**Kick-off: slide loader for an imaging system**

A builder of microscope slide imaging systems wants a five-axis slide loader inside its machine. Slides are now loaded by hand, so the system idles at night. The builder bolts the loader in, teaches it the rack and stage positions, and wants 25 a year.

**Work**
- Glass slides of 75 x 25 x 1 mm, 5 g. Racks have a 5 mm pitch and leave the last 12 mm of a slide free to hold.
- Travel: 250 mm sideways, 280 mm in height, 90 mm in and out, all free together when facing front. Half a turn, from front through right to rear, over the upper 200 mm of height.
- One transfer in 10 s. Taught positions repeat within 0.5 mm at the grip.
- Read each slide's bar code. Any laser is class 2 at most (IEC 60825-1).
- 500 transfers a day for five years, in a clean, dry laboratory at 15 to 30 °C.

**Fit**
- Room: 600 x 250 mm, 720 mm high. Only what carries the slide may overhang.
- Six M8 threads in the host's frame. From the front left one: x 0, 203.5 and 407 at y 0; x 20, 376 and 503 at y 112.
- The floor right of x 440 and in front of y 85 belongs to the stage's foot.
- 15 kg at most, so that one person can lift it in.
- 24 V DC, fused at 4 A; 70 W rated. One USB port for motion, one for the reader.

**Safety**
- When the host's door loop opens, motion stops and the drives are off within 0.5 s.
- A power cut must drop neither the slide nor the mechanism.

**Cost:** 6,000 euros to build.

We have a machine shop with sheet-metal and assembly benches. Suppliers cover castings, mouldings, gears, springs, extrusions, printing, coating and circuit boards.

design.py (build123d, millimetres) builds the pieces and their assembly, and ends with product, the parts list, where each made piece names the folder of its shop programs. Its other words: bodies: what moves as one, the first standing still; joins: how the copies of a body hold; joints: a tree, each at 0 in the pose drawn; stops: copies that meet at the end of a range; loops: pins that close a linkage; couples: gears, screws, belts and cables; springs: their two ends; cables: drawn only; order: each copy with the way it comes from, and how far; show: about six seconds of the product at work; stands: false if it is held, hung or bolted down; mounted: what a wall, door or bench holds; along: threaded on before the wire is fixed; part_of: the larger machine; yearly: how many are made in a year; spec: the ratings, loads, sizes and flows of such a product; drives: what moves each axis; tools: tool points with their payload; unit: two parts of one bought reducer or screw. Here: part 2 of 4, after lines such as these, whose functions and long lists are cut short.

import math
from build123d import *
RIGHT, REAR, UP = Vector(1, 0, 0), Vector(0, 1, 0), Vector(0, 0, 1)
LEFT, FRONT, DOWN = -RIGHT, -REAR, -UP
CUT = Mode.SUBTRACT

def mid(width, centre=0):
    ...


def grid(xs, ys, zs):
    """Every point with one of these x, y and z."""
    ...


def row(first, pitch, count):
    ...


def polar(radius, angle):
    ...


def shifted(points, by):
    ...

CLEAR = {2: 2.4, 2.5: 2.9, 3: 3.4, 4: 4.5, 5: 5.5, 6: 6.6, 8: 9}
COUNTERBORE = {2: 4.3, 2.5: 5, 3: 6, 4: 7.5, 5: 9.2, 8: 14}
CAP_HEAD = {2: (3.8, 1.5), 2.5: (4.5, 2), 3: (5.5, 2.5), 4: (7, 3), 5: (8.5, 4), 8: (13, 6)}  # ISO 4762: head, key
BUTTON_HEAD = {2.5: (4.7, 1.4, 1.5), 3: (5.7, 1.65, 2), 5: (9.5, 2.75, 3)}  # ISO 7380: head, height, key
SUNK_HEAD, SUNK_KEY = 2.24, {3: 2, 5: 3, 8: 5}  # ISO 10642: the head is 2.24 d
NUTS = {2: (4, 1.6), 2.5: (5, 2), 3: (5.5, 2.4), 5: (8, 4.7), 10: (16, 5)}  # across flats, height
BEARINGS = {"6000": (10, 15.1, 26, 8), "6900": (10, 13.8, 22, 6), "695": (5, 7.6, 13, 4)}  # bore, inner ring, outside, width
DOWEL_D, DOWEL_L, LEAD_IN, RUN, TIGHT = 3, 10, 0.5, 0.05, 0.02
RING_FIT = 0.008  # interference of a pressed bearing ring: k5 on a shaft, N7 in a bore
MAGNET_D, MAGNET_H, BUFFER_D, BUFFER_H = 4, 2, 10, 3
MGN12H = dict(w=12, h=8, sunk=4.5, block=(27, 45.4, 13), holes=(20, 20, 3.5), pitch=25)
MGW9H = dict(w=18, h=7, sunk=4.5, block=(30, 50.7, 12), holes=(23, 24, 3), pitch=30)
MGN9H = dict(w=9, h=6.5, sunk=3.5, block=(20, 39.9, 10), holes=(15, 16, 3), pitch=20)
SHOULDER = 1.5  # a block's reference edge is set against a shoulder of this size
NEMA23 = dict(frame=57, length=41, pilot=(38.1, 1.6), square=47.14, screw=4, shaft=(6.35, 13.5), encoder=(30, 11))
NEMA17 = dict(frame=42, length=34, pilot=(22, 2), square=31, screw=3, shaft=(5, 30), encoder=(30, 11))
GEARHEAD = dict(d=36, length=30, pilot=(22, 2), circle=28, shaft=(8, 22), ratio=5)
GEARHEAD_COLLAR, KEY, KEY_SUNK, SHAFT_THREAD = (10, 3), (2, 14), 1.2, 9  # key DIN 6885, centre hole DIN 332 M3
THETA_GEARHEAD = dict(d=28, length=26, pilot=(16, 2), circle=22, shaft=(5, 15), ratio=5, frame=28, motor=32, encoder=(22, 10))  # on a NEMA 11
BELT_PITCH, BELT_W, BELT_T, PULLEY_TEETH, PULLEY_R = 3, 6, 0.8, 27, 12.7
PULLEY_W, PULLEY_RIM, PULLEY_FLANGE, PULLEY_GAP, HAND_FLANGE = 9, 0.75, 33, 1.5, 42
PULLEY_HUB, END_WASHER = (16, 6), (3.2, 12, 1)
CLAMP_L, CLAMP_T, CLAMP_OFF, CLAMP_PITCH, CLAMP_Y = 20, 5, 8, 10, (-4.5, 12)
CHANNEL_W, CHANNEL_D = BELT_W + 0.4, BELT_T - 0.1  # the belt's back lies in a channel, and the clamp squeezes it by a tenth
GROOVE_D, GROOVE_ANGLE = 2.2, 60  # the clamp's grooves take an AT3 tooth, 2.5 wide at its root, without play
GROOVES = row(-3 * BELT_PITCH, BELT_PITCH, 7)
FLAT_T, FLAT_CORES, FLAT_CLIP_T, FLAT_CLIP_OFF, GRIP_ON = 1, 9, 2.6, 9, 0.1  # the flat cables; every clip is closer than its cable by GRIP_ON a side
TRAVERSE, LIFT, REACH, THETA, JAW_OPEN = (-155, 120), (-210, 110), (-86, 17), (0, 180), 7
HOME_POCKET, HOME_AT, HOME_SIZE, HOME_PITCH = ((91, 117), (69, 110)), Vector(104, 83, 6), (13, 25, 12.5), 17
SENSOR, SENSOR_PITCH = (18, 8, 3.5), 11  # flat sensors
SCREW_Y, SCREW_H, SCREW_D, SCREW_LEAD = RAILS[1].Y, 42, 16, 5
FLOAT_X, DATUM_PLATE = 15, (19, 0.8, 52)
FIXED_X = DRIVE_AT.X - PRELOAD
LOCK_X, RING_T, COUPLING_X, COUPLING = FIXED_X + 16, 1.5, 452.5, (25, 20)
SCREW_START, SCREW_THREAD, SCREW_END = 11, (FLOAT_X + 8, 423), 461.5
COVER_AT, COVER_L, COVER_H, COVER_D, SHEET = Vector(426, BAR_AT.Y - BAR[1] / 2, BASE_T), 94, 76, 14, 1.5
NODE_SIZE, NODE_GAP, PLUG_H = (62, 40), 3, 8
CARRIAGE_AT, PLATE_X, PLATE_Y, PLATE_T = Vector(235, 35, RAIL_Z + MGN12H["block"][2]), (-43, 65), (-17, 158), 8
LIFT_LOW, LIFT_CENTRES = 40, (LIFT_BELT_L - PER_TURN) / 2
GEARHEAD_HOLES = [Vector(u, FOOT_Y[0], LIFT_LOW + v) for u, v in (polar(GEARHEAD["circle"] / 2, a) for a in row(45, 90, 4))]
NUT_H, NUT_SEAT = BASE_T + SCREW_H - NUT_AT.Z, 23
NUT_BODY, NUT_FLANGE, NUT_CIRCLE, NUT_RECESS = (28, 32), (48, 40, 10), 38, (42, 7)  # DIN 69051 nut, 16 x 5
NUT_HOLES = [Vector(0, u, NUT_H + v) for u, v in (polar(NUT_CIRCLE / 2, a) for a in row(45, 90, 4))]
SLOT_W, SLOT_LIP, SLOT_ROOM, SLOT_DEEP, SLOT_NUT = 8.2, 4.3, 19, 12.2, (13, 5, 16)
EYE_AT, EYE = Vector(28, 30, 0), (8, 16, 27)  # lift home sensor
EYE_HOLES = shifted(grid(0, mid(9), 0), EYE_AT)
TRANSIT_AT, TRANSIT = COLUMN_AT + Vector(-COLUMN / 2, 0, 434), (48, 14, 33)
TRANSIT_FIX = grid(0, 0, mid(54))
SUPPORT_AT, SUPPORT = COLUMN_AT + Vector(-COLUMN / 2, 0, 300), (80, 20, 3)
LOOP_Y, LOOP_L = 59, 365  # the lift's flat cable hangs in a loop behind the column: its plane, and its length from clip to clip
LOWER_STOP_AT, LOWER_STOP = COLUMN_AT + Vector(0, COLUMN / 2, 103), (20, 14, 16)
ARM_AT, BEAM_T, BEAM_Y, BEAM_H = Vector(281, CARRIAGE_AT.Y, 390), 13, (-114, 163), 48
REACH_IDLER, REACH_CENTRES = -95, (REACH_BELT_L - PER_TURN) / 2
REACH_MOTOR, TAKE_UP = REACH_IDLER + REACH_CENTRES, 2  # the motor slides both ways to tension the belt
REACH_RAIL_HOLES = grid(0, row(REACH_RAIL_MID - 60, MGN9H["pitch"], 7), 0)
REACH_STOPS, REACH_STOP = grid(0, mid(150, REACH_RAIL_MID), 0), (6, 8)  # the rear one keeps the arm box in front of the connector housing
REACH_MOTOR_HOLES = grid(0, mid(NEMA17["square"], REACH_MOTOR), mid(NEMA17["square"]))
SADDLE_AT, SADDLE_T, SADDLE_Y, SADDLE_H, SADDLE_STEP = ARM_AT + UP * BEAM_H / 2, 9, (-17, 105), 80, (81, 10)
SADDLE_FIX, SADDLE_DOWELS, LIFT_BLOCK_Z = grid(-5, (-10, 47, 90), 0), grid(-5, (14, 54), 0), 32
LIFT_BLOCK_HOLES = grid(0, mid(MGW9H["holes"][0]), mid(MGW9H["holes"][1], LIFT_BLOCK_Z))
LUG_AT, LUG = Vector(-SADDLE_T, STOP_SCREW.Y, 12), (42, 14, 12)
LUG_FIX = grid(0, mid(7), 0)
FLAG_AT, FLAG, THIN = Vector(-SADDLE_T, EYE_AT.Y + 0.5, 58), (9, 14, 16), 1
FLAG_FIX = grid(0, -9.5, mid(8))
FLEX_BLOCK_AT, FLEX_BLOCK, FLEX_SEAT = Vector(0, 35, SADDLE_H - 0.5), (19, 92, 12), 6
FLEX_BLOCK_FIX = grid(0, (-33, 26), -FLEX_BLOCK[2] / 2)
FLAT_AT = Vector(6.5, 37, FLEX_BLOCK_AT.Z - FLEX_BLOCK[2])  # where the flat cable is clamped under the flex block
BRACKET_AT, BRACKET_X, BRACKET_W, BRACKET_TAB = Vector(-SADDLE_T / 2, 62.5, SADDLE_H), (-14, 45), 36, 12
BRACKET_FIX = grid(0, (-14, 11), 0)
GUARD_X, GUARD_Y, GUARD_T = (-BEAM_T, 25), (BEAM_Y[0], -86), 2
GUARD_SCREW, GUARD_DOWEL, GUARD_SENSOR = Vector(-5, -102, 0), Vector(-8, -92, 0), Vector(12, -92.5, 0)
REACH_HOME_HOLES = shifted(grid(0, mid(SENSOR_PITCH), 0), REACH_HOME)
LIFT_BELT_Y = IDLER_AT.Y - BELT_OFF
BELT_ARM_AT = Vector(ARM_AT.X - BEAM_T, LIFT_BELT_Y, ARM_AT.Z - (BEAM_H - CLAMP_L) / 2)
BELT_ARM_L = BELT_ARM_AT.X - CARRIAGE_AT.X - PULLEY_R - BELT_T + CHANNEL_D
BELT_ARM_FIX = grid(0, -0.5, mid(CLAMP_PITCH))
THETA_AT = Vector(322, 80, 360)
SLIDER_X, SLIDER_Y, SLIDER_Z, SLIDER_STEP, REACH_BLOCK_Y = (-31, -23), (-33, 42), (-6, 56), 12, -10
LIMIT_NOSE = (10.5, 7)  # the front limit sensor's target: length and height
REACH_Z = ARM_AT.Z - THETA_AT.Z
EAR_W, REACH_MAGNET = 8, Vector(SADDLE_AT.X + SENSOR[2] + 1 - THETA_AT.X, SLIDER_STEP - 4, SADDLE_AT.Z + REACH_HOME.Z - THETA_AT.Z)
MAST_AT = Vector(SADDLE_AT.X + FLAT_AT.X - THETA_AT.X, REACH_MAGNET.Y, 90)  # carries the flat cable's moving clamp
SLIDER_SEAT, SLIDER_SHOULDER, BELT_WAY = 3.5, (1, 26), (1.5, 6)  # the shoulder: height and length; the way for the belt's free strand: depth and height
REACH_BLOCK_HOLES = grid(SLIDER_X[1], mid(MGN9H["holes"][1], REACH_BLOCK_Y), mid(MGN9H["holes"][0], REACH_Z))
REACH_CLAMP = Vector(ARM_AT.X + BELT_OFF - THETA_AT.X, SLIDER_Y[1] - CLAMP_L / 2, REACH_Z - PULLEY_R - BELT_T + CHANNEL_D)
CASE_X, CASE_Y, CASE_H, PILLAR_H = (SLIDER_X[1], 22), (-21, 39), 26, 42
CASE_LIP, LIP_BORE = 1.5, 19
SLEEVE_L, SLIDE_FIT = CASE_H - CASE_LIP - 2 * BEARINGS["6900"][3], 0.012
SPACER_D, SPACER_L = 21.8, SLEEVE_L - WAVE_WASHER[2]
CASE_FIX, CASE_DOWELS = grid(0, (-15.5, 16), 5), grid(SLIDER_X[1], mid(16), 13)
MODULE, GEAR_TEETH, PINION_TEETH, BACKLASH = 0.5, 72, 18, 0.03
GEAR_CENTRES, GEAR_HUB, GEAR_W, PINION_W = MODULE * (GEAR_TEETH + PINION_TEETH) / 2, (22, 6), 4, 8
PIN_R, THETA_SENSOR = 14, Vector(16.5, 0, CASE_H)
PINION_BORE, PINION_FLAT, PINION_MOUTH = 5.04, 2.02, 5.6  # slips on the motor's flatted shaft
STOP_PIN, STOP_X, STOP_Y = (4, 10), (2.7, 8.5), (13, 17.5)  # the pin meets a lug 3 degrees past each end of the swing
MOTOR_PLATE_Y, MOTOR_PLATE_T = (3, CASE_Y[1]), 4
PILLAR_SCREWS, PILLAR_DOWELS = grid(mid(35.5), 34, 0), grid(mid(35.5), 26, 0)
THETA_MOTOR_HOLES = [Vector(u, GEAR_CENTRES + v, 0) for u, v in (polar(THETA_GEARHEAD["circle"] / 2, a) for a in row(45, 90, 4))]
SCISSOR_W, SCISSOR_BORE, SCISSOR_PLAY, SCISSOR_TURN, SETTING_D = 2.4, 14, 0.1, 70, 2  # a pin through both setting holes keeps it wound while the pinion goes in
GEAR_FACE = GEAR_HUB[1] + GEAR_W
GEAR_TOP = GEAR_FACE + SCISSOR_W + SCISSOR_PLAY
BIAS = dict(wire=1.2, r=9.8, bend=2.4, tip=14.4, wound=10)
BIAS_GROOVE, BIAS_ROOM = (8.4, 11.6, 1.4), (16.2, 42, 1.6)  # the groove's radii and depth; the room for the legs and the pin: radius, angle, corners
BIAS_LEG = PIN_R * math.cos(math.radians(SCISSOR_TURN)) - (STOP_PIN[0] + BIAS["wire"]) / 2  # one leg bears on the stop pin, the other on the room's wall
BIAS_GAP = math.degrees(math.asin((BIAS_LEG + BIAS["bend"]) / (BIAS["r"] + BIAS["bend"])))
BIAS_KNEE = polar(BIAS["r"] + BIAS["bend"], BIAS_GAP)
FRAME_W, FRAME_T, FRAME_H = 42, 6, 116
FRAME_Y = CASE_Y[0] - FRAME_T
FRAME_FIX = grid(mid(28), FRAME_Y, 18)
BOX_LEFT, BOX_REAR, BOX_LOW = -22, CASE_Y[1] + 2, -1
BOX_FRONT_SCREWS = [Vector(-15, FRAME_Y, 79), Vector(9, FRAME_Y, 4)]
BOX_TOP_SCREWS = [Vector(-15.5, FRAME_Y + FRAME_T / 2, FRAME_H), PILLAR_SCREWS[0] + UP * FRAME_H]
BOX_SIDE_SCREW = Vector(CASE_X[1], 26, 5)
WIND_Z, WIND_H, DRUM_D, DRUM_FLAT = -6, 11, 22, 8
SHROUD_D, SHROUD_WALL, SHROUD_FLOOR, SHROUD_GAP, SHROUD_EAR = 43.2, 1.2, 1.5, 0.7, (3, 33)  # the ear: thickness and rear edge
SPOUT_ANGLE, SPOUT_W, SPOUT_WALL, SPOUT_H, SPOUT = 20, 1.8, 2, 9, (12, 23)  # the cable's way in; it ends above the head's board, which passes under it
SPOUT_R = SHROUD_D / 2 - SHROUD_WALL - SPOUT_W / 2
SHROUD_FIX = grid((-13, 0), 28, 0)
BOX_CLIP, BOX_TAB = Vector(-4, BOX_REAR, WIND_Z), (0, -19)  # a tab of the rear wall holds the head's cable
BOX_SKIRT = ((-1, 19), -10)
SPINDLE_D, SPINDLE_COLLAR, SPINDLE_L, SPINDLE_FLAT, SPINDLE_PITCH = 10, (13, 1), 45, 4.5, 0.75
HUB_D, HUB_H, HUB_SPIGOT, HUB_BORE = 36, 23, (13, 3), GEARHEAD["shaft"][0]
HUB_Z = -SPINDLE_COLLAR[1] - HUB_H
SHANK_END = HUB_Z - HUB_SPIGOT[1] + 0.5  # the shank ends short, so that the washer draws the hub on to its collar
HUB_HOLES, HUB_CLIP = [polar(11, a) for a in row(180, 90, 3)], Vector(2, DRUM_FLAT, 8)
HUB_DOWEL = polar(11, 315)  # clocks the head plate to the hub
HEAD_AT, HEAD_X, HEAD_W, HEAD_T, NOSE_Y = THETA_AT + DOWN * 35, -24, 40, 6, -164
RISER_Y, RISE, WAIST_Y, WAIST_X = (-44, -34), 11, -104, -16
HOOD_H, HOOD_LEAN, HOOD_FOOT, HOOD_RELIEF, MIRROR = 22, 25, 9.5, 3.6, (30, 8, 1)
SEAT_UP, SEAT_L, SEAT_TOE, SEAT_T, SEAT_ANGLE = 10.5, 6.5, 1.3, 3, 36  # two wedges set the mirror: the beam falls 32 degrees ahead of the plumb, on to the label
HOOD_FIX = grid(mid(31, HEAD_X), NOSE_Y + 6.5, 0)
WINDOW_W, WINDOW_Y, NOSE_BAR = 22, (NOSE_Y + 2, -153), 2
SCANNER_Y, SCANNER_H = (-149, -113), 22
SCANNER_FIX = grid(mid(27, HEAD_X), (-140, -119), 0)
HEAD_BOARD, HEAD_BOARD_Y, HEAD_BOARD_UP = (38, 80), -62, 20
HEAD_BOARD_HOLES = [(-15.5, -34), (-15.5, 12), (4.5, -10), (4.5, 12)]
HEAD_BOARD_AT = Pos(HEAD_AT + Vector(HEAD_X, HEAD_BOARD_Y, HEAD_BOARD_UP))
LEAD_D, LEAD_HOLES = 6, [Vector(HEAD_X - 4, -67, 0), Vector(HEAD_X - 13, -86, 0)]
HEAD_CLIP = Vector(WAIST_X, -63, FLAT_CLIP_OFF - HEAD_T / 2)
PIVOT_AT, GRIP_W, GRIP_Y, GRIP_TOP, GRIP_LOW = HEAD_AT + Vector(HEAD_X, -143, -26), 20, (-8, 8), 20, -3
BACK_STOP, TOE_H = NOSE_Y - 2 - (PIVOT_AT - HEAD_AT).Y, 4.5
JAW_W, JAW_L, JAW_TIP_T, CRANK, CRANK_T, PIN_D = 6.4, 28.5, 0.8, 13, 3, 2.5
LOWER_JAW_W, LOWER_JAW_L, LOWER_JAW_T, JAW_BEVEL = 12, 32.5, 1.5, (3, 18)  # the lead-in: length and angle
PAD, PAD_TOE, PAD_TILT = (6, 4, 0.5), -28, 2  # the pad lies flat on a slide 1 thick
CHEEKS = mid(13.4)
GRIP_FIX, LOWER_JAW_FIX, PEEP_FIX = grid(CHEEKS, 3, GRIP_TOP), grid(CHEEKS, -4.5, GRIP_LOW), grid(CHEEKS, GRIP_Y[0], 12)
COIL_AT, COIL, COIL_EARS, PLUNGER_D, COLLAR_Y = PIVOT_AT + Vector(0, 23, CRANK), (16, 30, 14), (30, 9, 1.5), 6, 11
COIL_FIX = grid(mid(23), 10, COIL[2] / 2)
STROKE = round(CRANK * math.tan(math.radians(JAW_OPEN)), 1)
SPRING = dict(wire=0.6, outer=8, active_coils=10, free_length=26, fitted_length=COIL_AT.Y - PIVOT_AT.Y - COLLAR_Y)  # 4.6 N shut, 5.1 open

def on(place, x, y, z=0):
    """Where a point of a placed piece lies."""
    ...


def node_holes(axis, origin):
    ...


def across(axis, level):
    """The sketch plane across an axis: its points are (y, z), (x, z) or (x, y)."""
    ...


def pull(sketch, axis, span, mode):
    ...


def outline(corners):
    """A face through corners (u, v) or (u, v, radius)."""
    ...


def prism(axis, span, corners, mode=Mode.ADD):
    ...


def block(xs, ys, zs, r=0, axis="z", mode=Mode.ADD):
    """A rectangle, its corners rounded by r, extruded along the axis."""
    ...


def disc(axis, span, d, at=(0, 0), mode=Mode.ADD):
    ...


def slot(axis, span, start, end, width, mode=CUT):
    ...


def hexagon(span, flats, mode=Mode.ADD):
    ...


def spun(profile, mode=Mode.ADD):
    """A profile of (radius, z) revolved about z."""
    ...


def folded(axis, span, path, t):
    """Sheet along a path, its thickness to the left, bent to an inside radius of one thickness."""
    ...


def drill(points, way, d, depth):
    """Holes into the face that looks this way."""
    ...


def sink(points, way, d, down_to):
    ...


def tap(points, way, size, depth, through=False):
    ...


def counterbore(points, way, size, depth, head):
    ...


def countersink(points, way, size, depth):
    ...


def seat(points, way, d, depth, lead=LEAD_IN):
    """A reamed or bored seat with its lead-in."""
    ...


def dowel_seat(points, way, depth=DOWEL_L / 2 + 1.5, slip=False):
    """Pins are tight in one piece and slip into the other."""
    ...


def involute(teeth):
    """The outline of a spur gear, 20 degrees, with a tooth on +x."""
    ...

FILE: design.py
def make_transit_bracket():
    (reach, width, height), foot = TRANSIT, TRANSIT_FIX[1].Z + 7
    with BuildPart() as part:
        folded("y", mid(width), [(0, -foot), (0, SHEET - height / 2), (SHEET - reach, SHEET - height / 2), (SHEET - reach, height / 2 - SHEET),
                                 (0, height / 2 - SHEET), (0, foot)], SHEET)
        drill(TRANSIT_FIX, RIGHT, CLEAR[5], SHEET)
        drill([Vector(-reach, 0, -5)], LEFT, 8.7, SHEET)  # for an M6 clinch nut
    return part.part


def make_cable_support():
    with BuildPart() as part:
        block((-SUPPORT[2], 0), (-10, SUPPORT[0] - 10), mid(SUPPORT[1]), 3, "x")
        drill([Vector()], RIGHT, CLEAR[5], SUPPORT[2])
        tap([REAR * (LOOP_Y - FLAT_CLIP_OFF)], RIGHT, 2.5, SUPPORT[2], through=True)
    return part.part


def make_lower_stop():
    width, depth, height = LOWER_STOP
    with BuildPart() as part:
        block(mid(width), (0, depth), mid(height))
        block(mid(SLOT_W - 0.2), (-1.5, 0), mid(height))  # its tongue lies in the column's slot
        counterbore([REAR * depth], REAR, 5, depth + 1.5, 5.5)
    return part.part


# ================================================================ arm
def make_arm_beam():
    top = UP * BEAM_H / 2
    with BuildPart() as part:
        block((-BEAM_T, 0), BEAM_Y, mid(BEAM_H))
        tap(REACH_RAIL_HOLES, RIGHT, 3, 7)
        dowel_seat(REACH_STOPS, RIGHT, REACH_STOP[1] + 1.5)
        tap([REAR * REACH_IDLER], RIGHT, 4, 8.5)
        slot("x", (-BEAM_T, 0), (REACH_MOTOR - TAKE_UP, 0), (REACH_MOTOR + TAKE_UP, 0), NEMA17["pilot"][0] + 0.2)  # NEMA 17 face
        for p in REACH_MOTOR_HOLES:
            for depth, width in ((BEAM_T, CLEAR[3]), (4.5, COUNTERBORE[3])):
                slot("x", (-depth, 0), (p.Y - TAKE_UP, p.Z), (p.Y + TAKE_UP, p.Z), width)
        counterbore(shifted(BELT_ARM_FIX, BELT_ARM_AT - ARM_AT + RIGHT * BEAM_T), RIGHT, 3, BEAM_T, 3.5)
        tap([Vector(-BEAM_T, LOOP_Y + FLAT_CLIP_OFF, 0)], LEFT, 2.5, 6)
        counterbore(shifted(SADDLE_FIX, -top), DOWN, 4, BEAM_H, 5)
        dowel_seat(shifted(SADDLE_DOWELS, top), UP)
        dowel_seat([GUARD_DOWEL + top], UP, DOWEL_L - 0.5)
        tap([GUARD_SCREW + top], UP, 3, 7.5)
    return part.part


def make_saddle():
    (front, rear), (step_y, step), edge = SADDLE_Y, SADDLE_STEP, MGW9H["block"][0] / 2
    with BuildPart() as part:
        prism("x", (-SADDLE_T, 0), [(front, 0), (rear, 0), (rear, SADDLE_H - step, 2), (step_y, SADDLE_H - step, 5.5), (step_y, SADDLE_H), (front, SADDLE_H, 1)])
        block((-SADDLE_T - SHOULDER, -SADDLE_T), (edge, edge + 2 * SHOULDER), mid(32, LIFT_BLOCK_Z))  # squares the arm to the lift's block
        counterbore(LIFT_BLOCK_HOLES, RIGHT, 3, SADDLE_T, 3.5)
        counterbore(shifted(LUG_FIX, LUG_AT + RIGHT * SADDLE_T), RIGHT, 3, SADDLE_T, 3.5)
        tap(shifted(FLEX_BLOCK_FIX, FLEX_BLOCK_AT), RIGHT, 3, SADDLE_T, through=True)
        tap(REACH_HOME_HOLES, RIGHT, 3, 6)
        tap(shifted(FLAG_FIX, FLAG_AT) + node_holes("reach", SADDLE_AT), LEFT, 2.5, 6)
        tap(shifted(BRACKET_FIX, BRACKET_AT), UP, 3, 7.5)
        tap(SADDLE_FIX, DOWN, 4, 8.2)
        dowel_seat(SADDLE_DOWELS, DOWN, slip=True)
    return part.part


def make_stop_lug():
    with BuildPart() as part:
        block((-LUG[0], 0), mid(LUG[1]), mid(LUG[2]))
        tap(LUG_FIX, RIGHT, 3, 8)
    return part.part


def make_lift_flag():
    with BuildPart() as part:
        folded("z", mid(FLAG[2]), [(0, -FLAG[1]), (0, 0), (-FLAG[0], 0)], THIN)
        drill(FLAG_FIX, RIGHT, CLEAR[2.5], THIN)
    return part.part


def make_flex_block():
    """Its underside is the roof on which the flat cable's loop unrolls."""
    width, length, height = FLEX_BLOCK
    with BuildPart() as part:
        prism("x", (0, width), [(-length / 2, -height, 2), (length / 2, -height, 8), (length / 2, 0), (-length / 2, 0, 3)])
        counterbore(shifted(FLEX_BLOCK_FIX, RIGHT * width), RIGHT, 3, width, width - FLEX_SEAT)
        tap([FLAT_AT - FLEX_BLOCK_AT + RIGHT * FLAT_CLIP_OFF], DOWN, 2.5, 5)
    return part.part


def make_flex_bracket():
    with BuildPart() as part:
        folded("y", mid(BRACKET_W), [(BRACKET_X[0], 0), (BRACKET_X[1] - SHEET, 0), (BRACKET_X[1] - SHEET, -BRACKET_TAB)], SHEET)
        drill(BRACKET_FIX, DOWN, CLEAR[3], SHEET)
    return part.part


def make_pulley_guard():
    centre = REAR * REACH_IDLER
    with BuildPart() as part:
        block(GUARD_X, [y - REACH_IDLER for y in GUARD_Y], (0, GUARD_T), 2)
        drill([GUARD_SCREW - centre] + shifted(grid(mid(SENSOR_PITCH), 0, 0), GUARD_SENSOR - centre), DOWN, CLEAR[3], GUARD_T)
        drill([GUARD_DOWEL - centre], DOWN, DOWEL_D + 0.2, GUARD_T)
    return part.part


def make_belt_arm():
    with BuildPart() as part:
        block((-BELT_ARM_L, 0), (-CLAMP_Y[1], -CLAMP_Y[0]), mid(CLAMP_L))
        block((-BELT_ARM_L, CHANNEL_D - BELT_ARM_L), mid(CHANNEL_W), mid(CLAMP_L), mode=CUT)
        tap(BELT_ARM_FIX, RIGHT, 3, 8)
        tap(grid(-BELT_ARM_L, -CLAMP_OFF, mid(CLAMP_PITCH)), LEFT, 3, 7)
    return part.part


def make_belt_clamp():
    """The belt runs along x; its teeth wedge in the grooves, and the face seats on both sides of its channel."""
    half = GROOVE_D * math.tan(math.radians(GROOVE_ANGLE / 2))
    with BuildPart() as part:
        block(mid(CLAMP_L + 2), CLAMP_Y, (-CLAMP_T, 0))
        for x in GROOVES:
            prism("y", (CLAMP_Y[0], CHANNEL_W / 2), [(x - half, 0), (x, -GROOVE_D), (x + half, 0)], CUT)
        with Locations(*grid(GROOVES, CHANNEL_W / 2, 0)):
            Cone(0, half, GROOVE_D, align=(Align.CENTER, Align.CENTER, Align.MAX), mode=CUT)
        drill(grid(mid(CLAMP_PITCH), CLAMP_OFF, 0), UP, CLEAR[3], CLAMP_T)
    return part.part


# ================================================================ slider and theta
def make_slider():
    (front, rear), (low, high), ledge, (under, over) = SLIDER_Y, SLIDER_Z, REACH_CLAMP.Z, mid(MGN9H["block"][0], REACH_Z)
    (step, length), (way_d, way_h) = SLIDER_SHOULDER, BELT_WAY
    mast, thickness = mid(EAR_W, MAST_AT.Y), SLIDER_X[1] - SLIDER_X[0]
    nose_y, nose_z = front - LIMIT_NOSE[0], high - LIMIT_NOSE[1]
    with BuildPart() as part:
        prism("x", SLIDER_X, [(front, low, 1), (rear, low, 1), (rear, ledge), (mast[1], ledge, 2.7), (mast[1], MAST_AT.Z, 1), (mast[0], MAST_AT.Z, 1),
                              (mast[0], high, 2.7), (nose_y, high, 1), (nose_y, nose_z, 1), (front, nose_z, 2.7)])
        block((REACH_MAGNET.X, SLIDER_X[0]), mid(EAR_W, REACH_MAGNET.Y), mid(EAR_W, REACH_MAGNET.Z), 1, "x")
        drill([REACH_MAGNET], LEFT, MAGNET_D + 0.1, MAGNET_H)
        # the shoulder levels the head on the block's lower edge, beside the strand that travels with it
        block((SLIDER_X[0] - step, SLIDER_X[0]), mid(length, REACH_BLOCK_Y), (under - step, under))
        block((SLIDER_X[0], SLIDER_X[0] + way_d), SLIDER_Y, (over, over + way_h), mode=CUT)
        block((REACH_CLAMP.X + CLAMP_Y[0], SLIDER_X[0]), (rear - CLAMP_L, rear), (ledge - 8, ledge))
        block(mid(CHANNEL_W, REACH_CLAMP.X), (rear - CLAMP_L, rear), (ledge - CHANNEL_D, ledge), mode=CUT)
        counterbore(REACH_BLOCK_HOLES, RIGHT, 3, thickness, thickness - SLIDER_SEAT)
        tap(shifted(CASE_FIX, RIGHT * SLIDER_X[1]), RIGHT, 4, thickness, through=True)
        dowel_seat(CASE_DOWELS, RIGHT, thickness)
        tap(shifted(grid(CLAMP_OFF, mid(CLAMP_PITCH), 0), REACH_CLAMP), UP, 3, 6)
        tap([MAST_AT + RIGHT * FLAT_CLIP_OFF], UP, 2.5, 5)
    return part.part


def make_theta_housing():
    with BuildPart() as part:
        block(CASE_X, CASE_Y, (0, PILLAR_H))
        prism("z", (CASE_H, PILLAR_H), [(-30, -30), (30, -30), (30, 21), (14, 21), (14, 50), (-14, 50), (-14, 21), (-30, 21)], CUT)
        seat([UP * CASE_H], UP, BEARINGS["6900"][2] + SLIDE_FIT, BEARINGS["6900"][3] + SLEEVE_L - 1)  # the upper bearing slides on its spring
        drill([UP * CASE_H], UP, BEARINGS["6900"][2] - RING_FIT, CASE_H - CASE_LIP)
        drill([Vector()], DOWN, LIP_BORE, CASE_H)
        for ys in (STOP_Y, (-STOP_Y[1], -STOP_Y[0])):
            block(STOP_X, ys, (CASE_H, CASE_H + GEAR_HUB[1] - 0.5), 0.5)
        counterbore(shifted(CASE_FIX, RIGHT * CASE_X[1]), RIGHT, 4, CASE_X[1] - CASE_X[0], 7)
        dowel_seat(CASE_DOWELS, LEFT, slip=True)
        tap(shifted(FRAME_FIX, REAR * FRAME_T), FRONT, 3, 6)
        tap([BOX_SIDE_SCREW], RIGHT, 3, 7)
        tap(SHROUD_FIX, DOWN, 3, 6)
        tap(shifted(grid(0, mid(SENSOR_PITCH), 0), THETA_SENSOR), UP, 3, 6)
        tap(shifted(PILLAR_SCREWS, UP * PILLAR_H), UP, 3, 8)
        dowel_seat(shifted(PILLAR_DOWELS, UP * PILLAR_H), UP, 7.5)
    return part.part


def make_bearing_spacer():
    with BuildPart() as part:
        disc("z", (0, SPACER_L), SPACER_D)
        drill([Vector()], DOWN, LIP_BORE, SPACER_L)
    return part.part


def make_motor_plate():
    with BuildPart() as part:
        block(mid(FRAME_W + 1), MOTOR_PLATE_Y, (0, MOTOR_PLATE_T), 2)
        seat([Vector(0, GEAR_CENTRES, MOTOR_PLATE_T)], UP, THETA_GEARHEAD["pilot"][0] + RUN, MOTOR_PLATE_T, 0.3)
        disc("z", (0, MOTOR_PLATE_T), 19.5, mode=CUT)  # clears the spindle's nut
        drill(THETA_MOTOR_HOLES, DOWN, CLEAR[2.5], MOTOR_PLATE_T)
        drill(PILLAR_SCREWS, DOWN, CLEAR[3], MOTOR_PLATE_T)
        dowel_seat(PILLAR_DOWELS, DOWN, MOTOR_PLATE_T, slip=True)
    return part.part

def make_box_frame():
    with BuildPart() as part:
        block(mid(FRAME_W), (FRAME_Y, CASE_Y[0]), (0, FRAME_H))
        countersink(FRAME_FIX, FRONT, 3, FRAME_T)
        tap(BOX_FRONT_SCREWS, FRONT, 3, FRAME_T, through=True)
        tap(node_holes("theta", THETA_AT), REAR, 2.5, FRAME_T, through=True)
        tap(BOX_TOP_SCREWS[:1], UP, 3, 6)
    return part.part


def make_arm_box():
    right, front, rear, top, bend = CASE_X[1] + THIN, FRAME_Y - THIN, BOX_REAR + THIN, FRAME_H + THIN, 2 * THIN
    skirt, hem = BOX_SKIRT
    with BuildPart() as part:
        folded("z", (BOX_LOW, top - bend), [(BOX_LEFT, front), (right, front), (right, rear), (BOX_LEFT, rear)], THIN)
        folded("y", (front + bend, rear - bend), [(right, BOX_LOW), (right, top), (BOX_LEFT, top)], THIN)
        block((BOX_LEFT, right - bend - 1), (front, rear), (FRAME_H, top))  # the top laps over front and rear
        for ys in ((front, FRAME_Y), (BOX_REAR, rear)):
            block((BOX_LEFT, right - bend - 1), ys, (top - bend, FRAME_H - 0.2))
        prism("y", (BOX_REAR, rear), [(BOX_LEFT, BOX_LOW), (BOX_LEFT, BOX_TAB[1], 2), (*BOX_TAB, 2), (BOX_TAB[0], BOX_LOW)])
        prism("x", (CASE_X[1], right), [(skirt[0], BOX_LOW), (skirt[0], hem, 1), (skirt[1], hem, 1), (skirt[1], BOX_LOW)])
        drill([BOX_CLIP + DOWN * FLAT_CLIP_OFF], FRONT, CLEAR[2.5], THIN)
        drill(BOX_FRONT_SCREWS, REAR, CLEAR[3], THIN)
        drill(BOX_TOP_SCREWS, DOWN, CLEAR[3], THIN)
        drill([BOX_SIDE_SCREW], LEFT, CLEAR[3], THIN)
    return part.part


def spindle_profile():
    (collar_d, collar_t), edge, shank = SPINDLE_COLLAR, 0.5, (HUB_BORE - TIGHT) / 2
    tight, r = (SPINDLE_D + RING_FIT) / 2, (SPINDLE_D - TIGHT) / 2  # the lower ring is tight, the upper one slips on and is clamped
    journal, relief = CASE_LIP + BEARINGS["6900"][3], CASE_H + GEAR_TOP - 1.5
    return [(0, SHANK_END), (shank - edge, SHANK_END), (shank, SHANK_END + edge), (shank, -collar_t), (collar_d / 2, -collar_t), (collar_d / 2, CASE_LIP),
            (tight, CASE_LIP), (tight, journal), (r, journal + 1), (r, relief), (r - 0.6, relief), (r - 0.6, relief + 1.5), (r, relief + 1.5),
            (r, SPINDLE_L - edge), (r - edge, SPINDLE_L), (0, SPINDLE_L)]


SHANK_KEY = [(0, z) for z in mid(KEY[1] - KEY[0], SHANK_END + 2 + KEY[1] / 2)]


def make_theta_spindle():
    with BuildPart() as part:
        spun(spindle_profile())
        block(mid(SPINDLE_D), (-SPINDLE_D, -SPINDLE_FLAT), (CASE_H + 0.5, CASE_H + GEAR_HUB[1]), mode=CUT)  # flat for the gear's set screw
        slot("y", (-HUB_BORE, KEY_SUNK - HUB_BORE / 2), *SHANK_KEY, KEY[0])  # for a key DIN 6885
        tap([UP * SHANK_END], DOWN, 3, SHAFT_THREAD)
    return part.part


def hub_profile():
    (spigot_d, spigot_h), r, deck = HUB_SPIGOT, HUB_D / 2, -WIND_H - HUB_Z
    return [(0, -spigot_h), (spigot_d / 2 - 0.42, -spigot_h), (spigot_d / 2 - 0.02, 0.4 - spigot_h), (spigot_d / 2 - 0.02, 0), (r, 0), (r, deck - LEAD_IN),
            (r - LEAD_IN, deck), (DRUM_D / 2, deck), (DRUM_D / 2, HUB_H), (0, HUB_H)]


def make_theta_hub():
    """The flat cable winds on its drum, and folds down the flat at the rear to a clamp."""
    with BuildPart() as part:
        spun(hub_profile())
        block(mid(HUB_D), (DRUM_FLAT, HUB_D), (0, HUB_H), mode=CUT)
        seat([UP * HUB_H], UP, HUB_BORE, HUB_H + HUB_SPIGOT[1])
        block(mid(KEY[0]), (-HUB_BORE / 2 - 1, 0), (-HUB_SPIGOT[1], HUB_H), mode=CUT)  # keyway DIN 6885
        tap([Vector(x, y, 0) for x, y in HUB_HOLES], DOWN, 3, 9.5)
        dowel_seat([Vector(*HUB_DOWEL)], DOWN)
        tap([HUB_CLIP + LEFT * FLAT_CLIP_OFF], REAR, 2.5, 4.5)
    return part.part


def spout(off, along):
    """A point of the cable's way into its guide, from where that way touches the wall."""
    (x, y), (u, v) = polar(SPOUT_R + off, SPOUT_ANGLE), polar(along, SPOUT_ANGLE + 90)
    return x + u, y + v


def make_cable_guide():
    """A cup round the hub's drum, open at the top so that it slips over the wound cable."""
    (mouth, end), half, (ear_t, rear) = SPOUT, SPOUT_W / 2, SHROUD_EAR
    left, outer = SHROUD_FIX[0].X - 5, half + SPOUT_WALL
    with BuildPart() as part:
        disc("z", (-WIND_H - SHROUD_FLOOR, 0), SHROUD_D)
        prism("z", (-ear_t, 0), [(left, 0), spout(0, 0), spout(0, end), (SHROUD_FIX[1].X + 3, rear, 3), (left, rear, 3)])
        prism("z", (-SPOUT_H, 0), [spout(-outer, 0), spout(outer, 0), spout(outer, end), spout(-outer, end)])
        disc("z", (-WIND_H, 0), SHROUD_D - 2 * SHROUD_WALL, mode=CUT)
        disc("z", (-WIND_H - SHROUD_FLOOR, 0), HUB_D + 2 * SHROUD_GAP, mode=CUT)
        prism("z", (-WIND_H, 0), [spout(-2 * outer, 0), spout(half, 0), spout(half, end + 4), spout(-half, end + 4), spout(-half, mouth), spout(-2 * outer, mouth)], CUT)
        drill(SHROUD_FIX, UP, CLEAR[3], ear_t)
    return part.part


def make_theta_gear():
    hub_d, hub_h = GEAR_HUB
    with BuildPart() as part:
        prism("z", (hub_h, GEAR_FACE), involute(GEAR_TEETH))
        disc("z", (0.5, hub_h), hub_d)
        disc("z", (0, 0.5), SPINDLE_COLLAR[0])  # bears on the inner ring only
        disc("z", (GEAR_FACE, GEAR_TOP), SCISSOR_BORE - RUN)  # the spindle's nut seats on this boss, and leaves the scissor gear free
        seat([Vector()], DOWN, SPINDLE_D, GEAR_TOP, 0.3)
        tap([Vector(0, -hub_d / 2, hub_h / 2 + 0.25)], FRONT, 3, hub_d / 2, through=True)
        drill([Vector(0, PIN_R, GEAR_FACE)], UP, STOP_PIN[0] - TIGHT, GEAR_W)
        drill([Vector(0, -PIN_R, GEAR_FACE)], UP, SETTING_D, GEAR_W)
        drill([Vector(PIN_R, 0, hub_h)], DOWN, MAGNET_D + 0.1, MAGNET_H)
    return part.part


def make_scissor_gear():
    """The spring lies shut in a groove of its underside, its legs toward +x."""
    (inner, outer, depth), (reach, angle, corner), wall = BIAS_GROOVE, BIAS_ROOM, -BIAS_LEG - BIAS["wire"] / 2
    sector = outline([(0, wall), (2 * reach, wall), polar(2 * reach, angle), (0, 0)])
    with BuildPart() as part:
        prism("z", (0, SCISSOR_W), involute(GEAR_TEETH))
        with BuildSketch() as recess:
            Circle(reach)
            add(sector, mode=Mode.INTERSECT)
            fillet(recess.vertices().sort_by(Axis.X)[-2:], corner)
            Circle(outer)
            Circle(inner, mode=CUT)
        pull(recess, "z", (0, depth), CUT)
        seat([Vector()], DOWN, SCISSOR_BORE, SCISSOR_W, 0.3)
        drill([Vector(*polar(PIN_R, -90 - SCISSOR_TURN))], DOWN, SETTING_D, SCISSOR_W)
    return part.part


def make_theta_pinion():
    with BuildPart() as part:
        prism("z", (0, PINION_W), involute(PINION_TEETH))
        with BuildSketch() as bore:
            Circle(PINION_BORE / 2)
            with Locations((0, -PINION_FLAT)):
                Rectangle(PINION_BORE, 1, align=(Align.CENTER, Align.MAX), mode=CUT)
        pull(bore, "z", (0, PINION_W), CUT)
        sink([UP * PINION_W], UP, PINION_MOUTH, 2 * PINION_FLAT - 0.1)
    return part.part


def make_bias_spring():
    (knee_x, knee_y), bend, turn = BIAS_KNEE, BIAS["bend"], 90 - BIAS_GAP
    with BuildPart() as part:
        with BuildLine() as path:
            Line((BIAS["tip"], BIAS_LEG), (knee_x, BIAS_LEG))
            CenterArc((knee_x, knee_y), bend, 270, -turn)
            CenterArc((0, 0), BIAS["r"], BIAS_GAP, 360 - 2 * BIAS_GAP)
            CenterArc((knee_x, -knee_y), bend, 90 + turn, -turn)
            Line((knee_x, -BIAS_LEG), (BIAS["tip"], -BIAS_LEG))
        with BuildSketch(Plane(path.wire() @ 0, z_dir=path.wire() % 0)) as section:
            Circle(BIAS["wire"] / 2)
        sweep(section.sketch, path.wire())
    return part.part


# ================================================================ head and gripper
def make_head_plate():
    (left, right), (riser, riser_end), r, under = mid(HEAD_W, HEAD_X), RISER_Y, HUB_D / 2, RISE - HEAD_T
    neck = outline([(left, riser), (WAIST_X, riser), (WAIST_X, 0), polar(r, 135), (left, -r, 8)])
    with BuildPart() as part:
        with BuildSketch(across("z", under)) as sketch:
            add(neck)
            Circle(r)
            fillet(sketch.vertices().sort_by_distance((WAIST_X, -r / 2, 0))[0], 12)
        extrude(amount=HEAD_T)
        prism("z", (-HEAD_T, 0), [(left, NOSE_Y), (right, NOSE_Y), (right, WAIST_Y, 2), (WAIST_X, WAIST_Y, 5.5), (WAIST_X, riser_end), (left, riser_end)])
        block((left, WAIST_X), RISER_Y, (0, under))
        seat([UP * RISE], UP, HUB_SPIGOT[0], HEAD_T, 0.3)
        counterbore([Vector(x, y, under) for x, y in HUB_HOLES], DOWN, 3, HEAD_T, 2.5)
        block(mid(WINDOW_W, HEAD_X), WINDOW_Y, (-HEAD_T, 0), 2.2, mode=CUT)  # the beam's way down
        block(mid(WINDOW_W, HEAD_X), (NOSE_Y, WINDOW_Y[0] + 3), (-HEAD_T, -NOSE_BAR), mode=CUT)
        dowel_seat([Vector(*HUB_DOWEL, RISE)], UP, HEAD_T, slip=True)
        tap([HEAD_CLIP + DOWN * FLAT_CLIP_OFF], RIGHT, 2.5, 5)
        counterbore(shifted(HOOD_FIX, DOWN * HEAD_T), DOWN, 2, HEAD_T, 2.2)
        counterbore(shifted(SCANNER_FIX, DOWN * HEAD_T), DOWN, 2.5, HEAD_T, 2.7)
        countersink(shifted(GRIP_FIX, PIVOT_AT - HEAD_AT + UP * HEAD_T), UP, 3, HEAD_T)
        tap(shifted(COIL_FIX, COIL_AT - HEAD_AT), DOWN, 3, HEAD_T, through=True)
        tap([on(HEAD_BOARD_AT, x, y, -HEAD_BOARD_UP) - HEAD_AT for x, y in HEAD_BOARD_HOLES], UP, 2.5, HEAD_T, through=True)
        drill(LEAD_HOLES, UP, LEAD_D, HEAD_T)  # for the gripper's leads
    return part.part


def make_mirror_hood():
    """It stands on two feet, and the beam passes between them."""
    edge, inward = polar(HOOD_RELIEF, 90 - HOOD_LEAN), polar(HOOD_FOOT, -HOOD_LEAN)
    with BuildPart() as part:
        folded("x", mid(HEAD_W), [(HOOD_H * math.tan(math.radians(HOOD_LEAN)), HOOD_H), (0, 0), (HOOD_FOOT, 0)], THIN)
        prism("x", mid(WINDOW_W), [(0, 0), edge, (edge[0] + inward[0] / 4, edge[1] + inward[1] / 4), (HOOD_FOOT, 2 * THIN), (HOOD_FOOT, 0)], CUT)
        drill(shifted(HOOD_FIX, Vector(-HEAD_X, -NOSE_Y, 0)), DOWN, CLEAR[2], THIN)
    return part.part


def make_mirror_seat():
    with BuildPart() as part:
        prism("z", mid(SEAT_T), [(0, 0), (SEAT_L, 0), (SEAT_L, SEAT_TOE + SEAT_L * math.tan(math.radians(SEAT_ANGLE))), (0, SEAT_TOE)])
    return part.part


def make_gripper_body():
    """Its two toes are the back stop, which squares the slide."""
    with BuildPart() as part:
        block(mid(GRIP_W), GRIP_Y, (GRIP_LOW, GRIP_TOP), 1)
        block(mid(GRIP_W), (BACK_STOP, 0), (GRIP_LOW, GRIP_LOW + TOE_H), 1)
        slot("z", (GRIP_LOW, GRIP_TOP), (0, -2), (0, 20), JAW_W + 0.2)
        block(mid(JAW_W + 0.2), (BACK_STOP, GRIP_Y[1]), (GRIP_LOW, 4), mode=CUT)
        drill([RIGHT * GRIP_W / 2], RIGHT, PIN_D - TIGHT, GRIP_W)
        tap(GRIP_FIX, UP, 3, 6)
        tap(LOWER_JAW_FIX, DOWN, 2, 4.5)
        tap(PEEP_FIX, FRONT, 2, 4.5)
    return part.part


def make_lower_jaw(bevelled=True):
    side = [(GRIP_W / 2, GRIP_Y[1] - 3, 1), (GRIP_W / 2, BACK_STOP, 1), (LOWER_JAW_W / 2, BACK_STOP, 1), (LOWER_JAW_W / 2, -LOWER_JAW_L, 2)]
    length, angle = JAW_BEVEL
    with BuildPart() as part:
        prism("z", (GRIP_LOW - LOWER_JAW_T, GRIP_LOW), side + [(-u, *rest) for u, *rest in side[::-1]])
        if bevelled:
            prism("x", mid(GRIP_W), [(-LOWER_JAW_L, GRIP_LOW), (-LOWER_JAW_L, GRIP_LOW - length * math.tan(math.radians(angle))), (length - LOWER_JAW_L, GRIP_LOW)], CUT)
        drill(LOWER_JAW_FIX, UP, CLEAR[2], LOWER_JAW_T)
    return part.part


def make_upper_jaw():
    """A bell crank: its pad presses the slide on the lower jaw, its back lies level when it is open, and the upright arm takes the plunger's pin."""
    arm = 2.5
    sole = lambda y: (y, GRIP_LOW + PAD[2] + (y - PAD_TOE) * math.tan(math.radians(PAD_TILT)))
    back = lambda y: (y, sole(-JAW_L)[1] + JAW_TIP_T + (y + JAW_L) * math.tan(math.radians(JAW_OPEN)))
    with BuildPart() as part:
        prism("x", mid(JAW_W), [(*back(-JAW_L), 0.3), (*sole(-JAW_L), 0.3), sole(-18), (-2 * arm, -arm), (arm, -arm, 2.4),
                                (arm, CRANK + 3.5, 2), (-arm, CRANK + 3.5, 2), (*back(-arm), 2.2)])
        for xs in ((-JAW_W, -CRANK_T / 2), (CRANK_T / 2, JAW_W)):
            block(xs, mid(10), (6, 2 * CRANK), mode=CUT)
        drill([RIGHT * JAW_W / 2], RIGHT, PIN_D + RUN, JAW_W)
        slot("x", mid(JAW_W), (0, CRANK - 0.5), (0, CRANK + 0.7), PIN_D + 0.1)
    return part.part


def make_jaw_spring():
    with BuildPart() as part:
        disc("z", (0, SPRING["fitted_length"]), SPRING["outer"])
        disc("z", (0, SPRING["fitted_length"]), SPRING["outer"] - 2 * SPRING["wire"], mode=CUT)
    return part.part


# ================================================================ bought parts
def make_screw(kind, d, length):
    tip = 0.12 * min(d, 5)
    shank = [(0, -length), (d / 2 - tip, -length), (d / 2, tip - length)]
    with BuildPart() as part:
        if kind == "ISO4762":
            head, key = CAP_HEAD[d]
            spun(shank + [(d / 2, 0), (head / 2, 0), (head / 2, 0.9 * d), (head / 2 - 0.08 * d, d), (0, d)])
            hexagon((0.45 * d, d), key, CUT)
        elif kind == "ISO7380":
            head, high, key = BUTTON_HEAD[d]
            spun(shank + [(d / 2, 0), (head / 2, 0), (head / 2, 0.15 * high), (0.42 * head, 0.55 * high), (0.24 * head, high), (0, high)])
            hexagon((0.35 * high, high), key, CUT)
        elif kind == "ISO10642":
            spun(shank + [(d / 2, d * (1 - SUNK_HEAD) / 2), (SUNK_HEAD * d / 2, 0), (0, 0)])
            hexagon((-0.44 * d, 0), SUNK_KEY[d], CUT)
        else:
            spun(shank + [(d / 2, 0), (0, 0)])
            hexagon((-0.39 * d, 0), d / 2, CUT)
    return part.part


def make_nut(d):
    flats, high = NUTS[d]
    with BuildPart() as part:
        hexagon((0, high), flats)
        spun([(d / 2, 0), (flats / 2, 0), (0.6 * flats, 0.2 * high), (0.6 * flats, 0.8 * high), (flats / 2, high), (d / 2, high)], Mode.INTERSECT)
    return part.part


def make_pin(d, length):
    edge = 0.1 * d
    with BuildPart() as part:
        spun([(0, 0), (d / 2 - edge, 0), (d / 2, edge), (d / 2, length - edge), (d / 2 - edge, length), (0, length)])
    return part.part


def make_ring(bore, outside, width):
    with BuildPart() as part:
        disc("z", (0, width), outside)
        disc("z", (0, width), bore, mode=CUT)
    return part.part


def make_circlip():
    with BuildPart() as part:
        disc("z", (0, 1), 13, (0, 0.4))
        disc("z", (0, 1), 9.6, mode=CUT)
        block(mid(1.5), (-7, 0), (0, 1), mode=CUT)
    return part.part


def make_inner_ring(name):
    bore, inner, _, width = BEARINGS[name]
    return make_ring(bore, inner, width)


def make_outer_ring(name):
    _, inner, outside, width = BEARINGS[name]
    r, bore = outside / 2, inner / 2 + 0.3
    with BuildPart() as part:
        spun([(bore, 0), (r - 0.3, 0), (r, 0.3), (r, width - 0.3), (r - 0.3, width), (bore, width)])
    return part.part


def make_buffer():
    with BuildPart() as part:
        spun([(0, 0), (0, -BUFFER_H), (0.42 * BUFFER_D, -BUFFER_H), (BUFFER_D / 2, 0)])
    return part.part


def make_stud_buffer(d, high, thread, stud):
    with BuildPart() as part:
        disc("z", (0, high), d)
        disc("z", (-stud, 0), thread)
    return part.part


def make_post(flats, length, thread, stud=0):
    """A hexagon spacer: tapped at both ends, or with a stud below."""
    with BuildPart() as part:
        hexagon((0, length), flats)
        drill([UP * length], UP, thread, min(8, length - 1) if stud else length)
        if stud:
            disc("z", (-stud, 0), thread)
    return part.part


def make_clinch_nut():
    with BuildPart() as part:
        spun([(3, -0.9), (4.35, -0.9), (4.35, 0), (5.5, 0), (5.5, 4), (3, 4)])
    return part.part


def make_slot_nut():
    """z = 0 lies in the column's face."""
    (width, high, length), nose = SLOT_NUT, SLOT_W / 2 - 0.2
    side = [(nose, -1.8), (nose, -SLOT_LIP), (width / 2, -SLOT_LIP), (width / 2, -SLOT_LIP - high + 1), (width / 2 - 1, -SLOT_LIP - high)]
    with BuildPart() as part:
        prism("x", mid(length), side + [(-u, v) for u, v in side[::-1]])
        drill([Vector()], UP, 5, SLOT_DEEP)
    return part.part


def rail_section(guide, more=0.0):
    half, high = guide["w"] / 2 + more, guide["h"] + more
    side = [(half, 0), (half, guide["h"] - 3.6), (half - 0.9, guide["h"] - 2.7), (half - 0.9, guide["h"] - 2.1), (half, guide["h"] - 1.2), (half, high)]
    return side + [(-u, v) for u, v in side[::-1]]


def make_rail(guide, length, count):
    with BuildPart() as part:
        prism("x", mid(length), rail_section(guide))
        counterbore(grid(row(-guide["pitch"] * (count - 1) / 2, guide["pitch"], count), 0, guide["h"]), UP, 3, guide["h"], guide["sunk"])
    return part.part


def block_holes(guide):
    return grid(mid(guide["holes"][1]), mid(guide["holes"][0]), guide["block"][2])


def make_guide_block(guide):
    (width, length, high), low = guide["block"], 3 if guide is MGN12H else 2
    with BuildPart() as part:
        block(mid(length - 12), mid(width), (low, high))
        block(mid(length), mid(width - 0.6), (low, high - 0.4))
        prism("x", mid(length), rail_section(guide, RUN), CUT)
        drill(block_holes(guide), UP, 3, guide["holes"][2])
    return part.part


def make_ball_screw():
    """Along z, its sizes counted like the base's; the ball track is drawn as rings."""
    r, (start, end), groove, journal = SCREW_D / 2, SCREW_THREAD, 1.4, BEARINGS["6000"][0] / 2
    tight = journal + RING_FIT / 2
    track = [p for z in row(start + SCREW_LEAD / 2, SCREW_LEAD, (end - start) // SCREW_LEAD) for p in ((r, z - 1.7), (r - groove, z - 0.5), (r - groove, z + 0.5), (r, z + 1.7))]
    with BuildPart() as part:
        spun([(0, SCREW_START), (journal - 0.5, SCREW_START), (journal, SCREW_START + 0.5), (journal, FLOAT_X - 1.1), (4.8, FLOAT_X - 1.1), (4.8, FLOAT_X), (tight, FLOAT_X),
              (tight, start), (7, start), (r, start + 0.5), *track, (r, end), (7, end), (7, FIXED_X), (journal, FIXED_X), (journal, COUPLING_X - 0.5), (4, COUPLING_X - 0.5),
              (4, SCREW_END - 0.5), (3.5, SCREW_END), (0, SCREW_END)])
    return part.part


def make_ball_nut():
    flange_d, flats, flange_t = NUT_FLANGE
    with BuildPart() as part:
        disc("x", (-flange_t, 0), flange_d)
        block((-flange_t, 0), mid(flange_d), mid(flats), mode=Mode.INTERSECT)
        disc("x", (-flange_t - NUT_BODY[1], -flange_t), NUT_BODY[0])
        drill([Vector()], RIGHT, SCREW_D + 2 * RUN, flange_t + NUT_BODY[1])
        drill(shifted(NUT_HOLES, DOWN * NUT_H) + grid(0, mid(NUT_CIRCLE), 0), RIGHT, CLEAR[5], flange_t)
    return part.part


def make_coupling():
    d, length = COUPLING
    with BuildPart() as part:
        spun([(4, 0), (d / 2, 0), (d / 2, 7), (9, 7), (9, 13), (d / 2, 13), (d / 2, length), (NEMA23["shaft"][0] / 2, length), (NEMA23["shaft"][0] / 2, length / 2), (4, length / 2)])
    return part.part


def motor_frame(size, span):
    half, corner = size / 2, size / 10
    prism("z", span, [(half - corner, -half), (half, corner - half), (half, half - corner), (half - corner, half),
                      (corner - half, half), (-half, half - corner), (-half, corner - half), (corner - half, -half)])


def motor_holes(motor):
    return grid(mid(motor["square"]), mid(motor["square"]), 0)


def make_stator(motor):
    size, length, (pilot, high) = motor["frame"], motor["length"], motor["pilot"]
    with BuildPart() as part:
        if motor is NEMA23:
            block(mid(size), mid(size), (-length, 0), 4)
            for p in motor_holes(motor):
                block(mid(11, p.X * 1.02), mid(11, p.Y * 1.02), (-length, -5), mode=CUT)
            drill(motor_holes(motor), UP, 5, 5)
        else:
            motor_frame(size, (-length, 0))
            drill(motor_holes(motor), UP, motor["screw"], 5)
        disc("z", (0, high), pilot)
        disc("z", (-length - motor["encoder"][1], -length), motor["encoder"][0])
        disc("z", (7 - length, -7), 0.6 * size, mode=CUT)
        disc("z", (3 - length, high), motor["shaft"][0] + 2 * RUN, mode=CUT)
    return part.part


def make_rotor(motor, flat=False):
    (d, out), length = motor["shaft"], motor["length"]
    with BuildPart() as part:
        disc("z", (7.1 - length, -7.1), 0.6 * motor["frame"] - 0.3)
        disc("z", (3.1 - length, out), d)
        if flat:
            block(mid(d), (d / 2 - 0.5, d), (4, out), mode=CUT)
    return part.part


def make_lift_motor():
    """Gearhead, stepper, brake and encoder, one behind the other."""
    (pilot, high), gear = GEARHEAD["pilot"], GEARHEAD["length"]
    with BuildPart() as part:
        disc("z", (0, high), pilot)
        disc("z", (-gear, 0), GEARHEAD["d"])
        motor_frame(NEMA17["frame"], (-gear - 40, -gear))
        disc("z", (-gear - 62, -gear - 40), 40)
        disc("z", (-gear - 73, -gear - 62), 30)
        disc("z", (-24, -12), 26, mode=CUT)
        disc("z", (-12, high), GEARHEAD_COLLAR[0] + 2 * RUN, mode=CUT)
        drill([Vector(p.X, p.Z - LIFT_LOW, 0) for p in GEARHEAD_HOLES], UP, 3, 6)
    return part.part


def make_lift_shaft():
    (d, out), (width, length) = GEARHEAD["shaft"], KEY
    with BuildPart() as part:
        disc("z", (-23.9, -12.1), 25.8)
        disc("z", (-12.1, GEARHEAD_COLLAR[1]), GEARHEAD_COLLAR[0])
        disc("z", (0, out), d)
        slot("y", (d / 2 - KEY_SUNK, d), (0, out - 2 - length + width / 2), (0, out - 2 - width / 2), width)
        drill([UP * out], UP, 3, SHAFT_THREAD)
    return part.part


def make_key():
    """Where it lies in the lift's output shaft."""
    (d, out), (width, length) = GEARHEAD["shaft"], KEY
    with BuildPart() as part:
        slot("y", (d / 2 - KEY_SUNK, d / 2 - KEY_SUNK + width), (0, out - 2 - length + width / 2), (0, out - 2 - width / 2), width, Mode.ADD)
    return part.part


def make_theta_motor():
    """Gearhead, stepper and encoder, one behind the other."""
    (pilot, high), gear, (encoder, back) = THETA_GEARHEAD["pilot"], THETA_GEARHEAD["length"], THETA_GEARHEAD["encoder"]
    end = -gear - THETA_GEARHEAD["motor"]
    with BuildPart() as part:
        disc("z", (0, high), pilot)
        disc("z", (-gear, 0), THETA_GEARHEAD["d"])
        motor_frame(THETA_GEARHEAD["frame"], (end, -gear))
        disc("z", (end - back, end), encoder)
        disc("z", (-20, -10), 20, mode=CUT)
        disc("z", (-10, high), THETA_GEARHEAD["shaft"][0] + 2 * RUN, mode=CUT)
        drill(shifted(THETA_MOTOR_HOLES, FRONT * GEAR_CENTRES), UP, 2.5, 5)
    return part.part


def make_theta_shaft():
    d, out = THETA_GEARHEAD["shaft"]
    with BuildPart() as part:
        disc("z", (-19.9, -10.1), 19.8)
        disc("z", (-10.1, out), d)
        block(mid(d), (d / 2 - 0.5, d), (4, out), mode=CUT)
    return part.part


def pulley_body(flange):
    """About z, the belt's middle at z = 0."""
    half, step = PULLEY_W / 2, 360 / PULLEY_TEETH
    tooth = [(PULLEY_R, -0.07), (PULLEY_R, 0.07), (PULLEY_R - 1, 0.23), (PULLEY_R - 1, 0.77)]
    prism("z", mid(PULLEY_W), [polar(r, (k + a) * step) for k in range(PULLEY_TEETH) for r, a in tooth])
    disc("z", (-half, PULLEY_RIM - half), flange)
    disc("z", (half - PULLEY_RIM, half), flange)


LIFT_PULLEY_Z = CARRIAGE_AT.Y + PLATE_Y[0] - LIFT_BELT_Y  # from the gearhead's face to the belt's middle
LIFT_WASHER_Z = GEARHEAD["shaft"][1] + 0.5 - LIFT_PULLEY_Z  # the shaft ends short, so that the washer draws the hub on to its collar
SET_SCREW_AT = Vector(0, PULLEY_HUB[0] / 2, (PULLEY_W + PULLEY_HUB[1]) / 2)


def make_lift_pulley():
    half, rim, bore = PULLEY_W / 2, HAND_FLANGE / 2, GEARHEAD["shaft"][0]
    with BuildPart() as part:
        pulley_body(HAND_FLANGE)
        spun([(0, half), (rim, half), (rim, half + 1), (rim - 1, half + 2), (15, half + 2), (14.5, half + 1.5), (10, half + 1.5), (9.5, half + 2.5), (0, half + 2.5)])
        disc("z", (GEARHEAD_COLLAR[1] - LIFT_PULLEY_Z, -half), PULLEY_HUB[0])
        disc("z", (LIFT_WASHER_Z, PULLEY_W), END_WASHER[1] + 0.5, mode=CUT)
        disc("z", mid(4 * PULLEY_W), bore + 0.02, mode=CUT)
        block(mid(KEY[0] + 0.01), (0, bore / 2 + 1), mid(4 * PULLEY_W), mode=CUT)
    return part.part


def make_reach_pulley():
    with BuildPart() as part:
        pulley_body(PULLEY_FLANGE)
        disc("z", (0, PULLEY_W / 2 + PULLEY_HUB[1]), PULLEY_HUB[0])
        disc("z", mid(4 * PULLEY_W), NEMA17["shaft"][0] + 0.02, mode=CUT)
        drill([SET_SCREW_AT], REAR, 3, SET_SCREW_AT.Y)
    return part.part


def make_idler_pulley():
    _, _, outside, width = BEARINGS["695"]
    with BuildPart() as part:
        pulley_body(PULLEY_FLANGE)
        disc("z", mid(PULLEY_W), outside - 2, mode=CUT)
        for way in (UP, DOWN):
            drill([way * PULLEY_W / 2], way, outside - RING_FIT, width)
    return part.part


def make_belt(centres):
    """From its drive pulley along x: its back is drawn, and the teeth on the inside are left off."""
    with BuildPart() as part:
        slot("z", mid(BELT_W), (0, 0), (centres, 0), 2 * (PULLEY_R + BELT_T), Mode.ADD)
        slot("z", mid(BELT_W), (0, 0), (centres, 0), 2 * PULLEY_R)
    return part.part


def make_home_sensor():
    width, length, high = HOME_SIZE
    with BuildPart() as part:
        prism("y", mid(length), [(-width / 2, 0), (width / 2, 0), (width / 2, high, 3), (-width / 2, high, 3)])
        counterbore(grid(0, mid(HOME_PITCH), high), UP, 3, high, 5.5)
    return part.part


def make_flat_sensor(sunk=True):
    holes = grid(mid(SENSOR_PITCH), 0, SENSOR[2])
    with BuildPart() as part:
        block(mid(SENSOR[0]), mid(SENSOR[1]), (0, SENSOR[2]), 1)
        if sunk:
            countersink(holes, UP, 3, SENSOR[2])
        else:
            drill(holes, UP, CLEAR[3], SENSOR[2])
    return part.part


def make_lift_sensor():
    """A slotted photo sensor that hangs from z = 0, with its plug below."""
    width, length, high = EYE
    with BuildPart() as part:
        block(mid(width), mid(length), (-high, 0))
        block((-1, width), mid(4), (-high, -7), mode=CUT)
        block((-5, -1.5), mid(5), (-high - 13, -high))
        block((-6.5, -1), mid(11), (-high - 25, -high - 13), 1, "x")
        drill(shifted(EYE_HOLES, -EYE_AT), UP, 3, 6)
    return part.part

def make_slide_sensor():
    """Its eye looks down on the upper jaw, which stands 0.4 higher there when it has a slide."""
    with BuildPart() as part:
        block(mid(GRIP_W - 1), (-4, 0), mid(7), 1, "y")
        block(mid(6), (-6, 0), (-8, -2.5))
        drill(grid(CHEEKS, 0, 0), REAR, CLEAR[2], 4)
    return part.part


def make_solenoid():
    width, length, high = COIL
    with BuildPart() as part:
        block(mid(width), (0, length), mid(high))
        drill([Vector()], FRONT, PLUNGER_D + 2 * RUN, 18 + STROKE)
        block(mid(COIL_EARS[0]), mid(COIL_EARS[1], COIL_FIX[0].Y), (high / 2 - COIL_EARS[2], high / 2), 2)
        drill(COIL_FIX, UP, CLEAR[3], COIL_EARS[2])
    return part.part


def make_plunger():
    """From the link pin along y."""
    with BuildPart() as part:
        disc("y", (-2.5, COIL_AT.Y - PIVOT_AT.Y + 18), PLUNGER_D)
        disc("y", (COLLAR_Y - 1, COLLAR_Y), SPRING["outer"] + 1)
        block(mid(CRANK_T + 0.2), (-3, 6), mid(PLUNGER_D), mode=CUT)
        disc("x", mid(PLUNGER_D), PIN_D - TIGHT, mode=CUT)
    return part.part


SCANNER_CAN = (12.5, 14.5, 13)  # its mirror motor: x, z, diameter


def make_scan_engine():
    (front, rear), (can_x, can_z, can_d) = SCANNER_Y, SCANNER_CAN
    with BuildPart() as part:
        block((-18, 13), SCANNER_Y, (0, SCANNER_H))
        block(mid(20), (front, front + 0.5), mid(6, 10), 1, "y", CUT)  # its window: the beam leaves level
        block((13, 18), (front + 2.5, rear - 4), (0, can_z))
        disc("y", (front + 5.5, rear - 4), can_d, (can_x, can_z))
        disc("y", (rear - 4, rear + 2), can_d + 4, (can_x, can_z))
        drill(shifted(SCANNER_FIX, LEFT * HEAD_X), DOWN, 2.5, 6)
    return part.part


def make_grommet():
    """In the head plate, its top face at z = 0."""
    r, lip = LEAD_D / 2, 0.8
    with BuildPart() as part:
        spun([(r - 1, lip), (r + 1, lip), (r + 1, 0), (r, 0), (r, -HEAD_T), (r + 1, -HEAD_T), (r + 1, -HEAD_T - lip), (r - 1, -HEAD_T - lip)])
    return part.part


def make_slab(width, length, thickness, r=0):
    with BuildPart() as part:
        block(mid(width), mid(length), (0, thickness), r)
    return part.part


def make_plug(ways):
    """A JST PH header with its keyed plug in it."""
    with BuildPart() as part:
        block(mid(2 * ways + 1.9), mid(4.5), (0, 6))
        block(mid(2 * ways + 1.8), mid(3.4, 0.3), (6, PLUG_H))
    return part.part
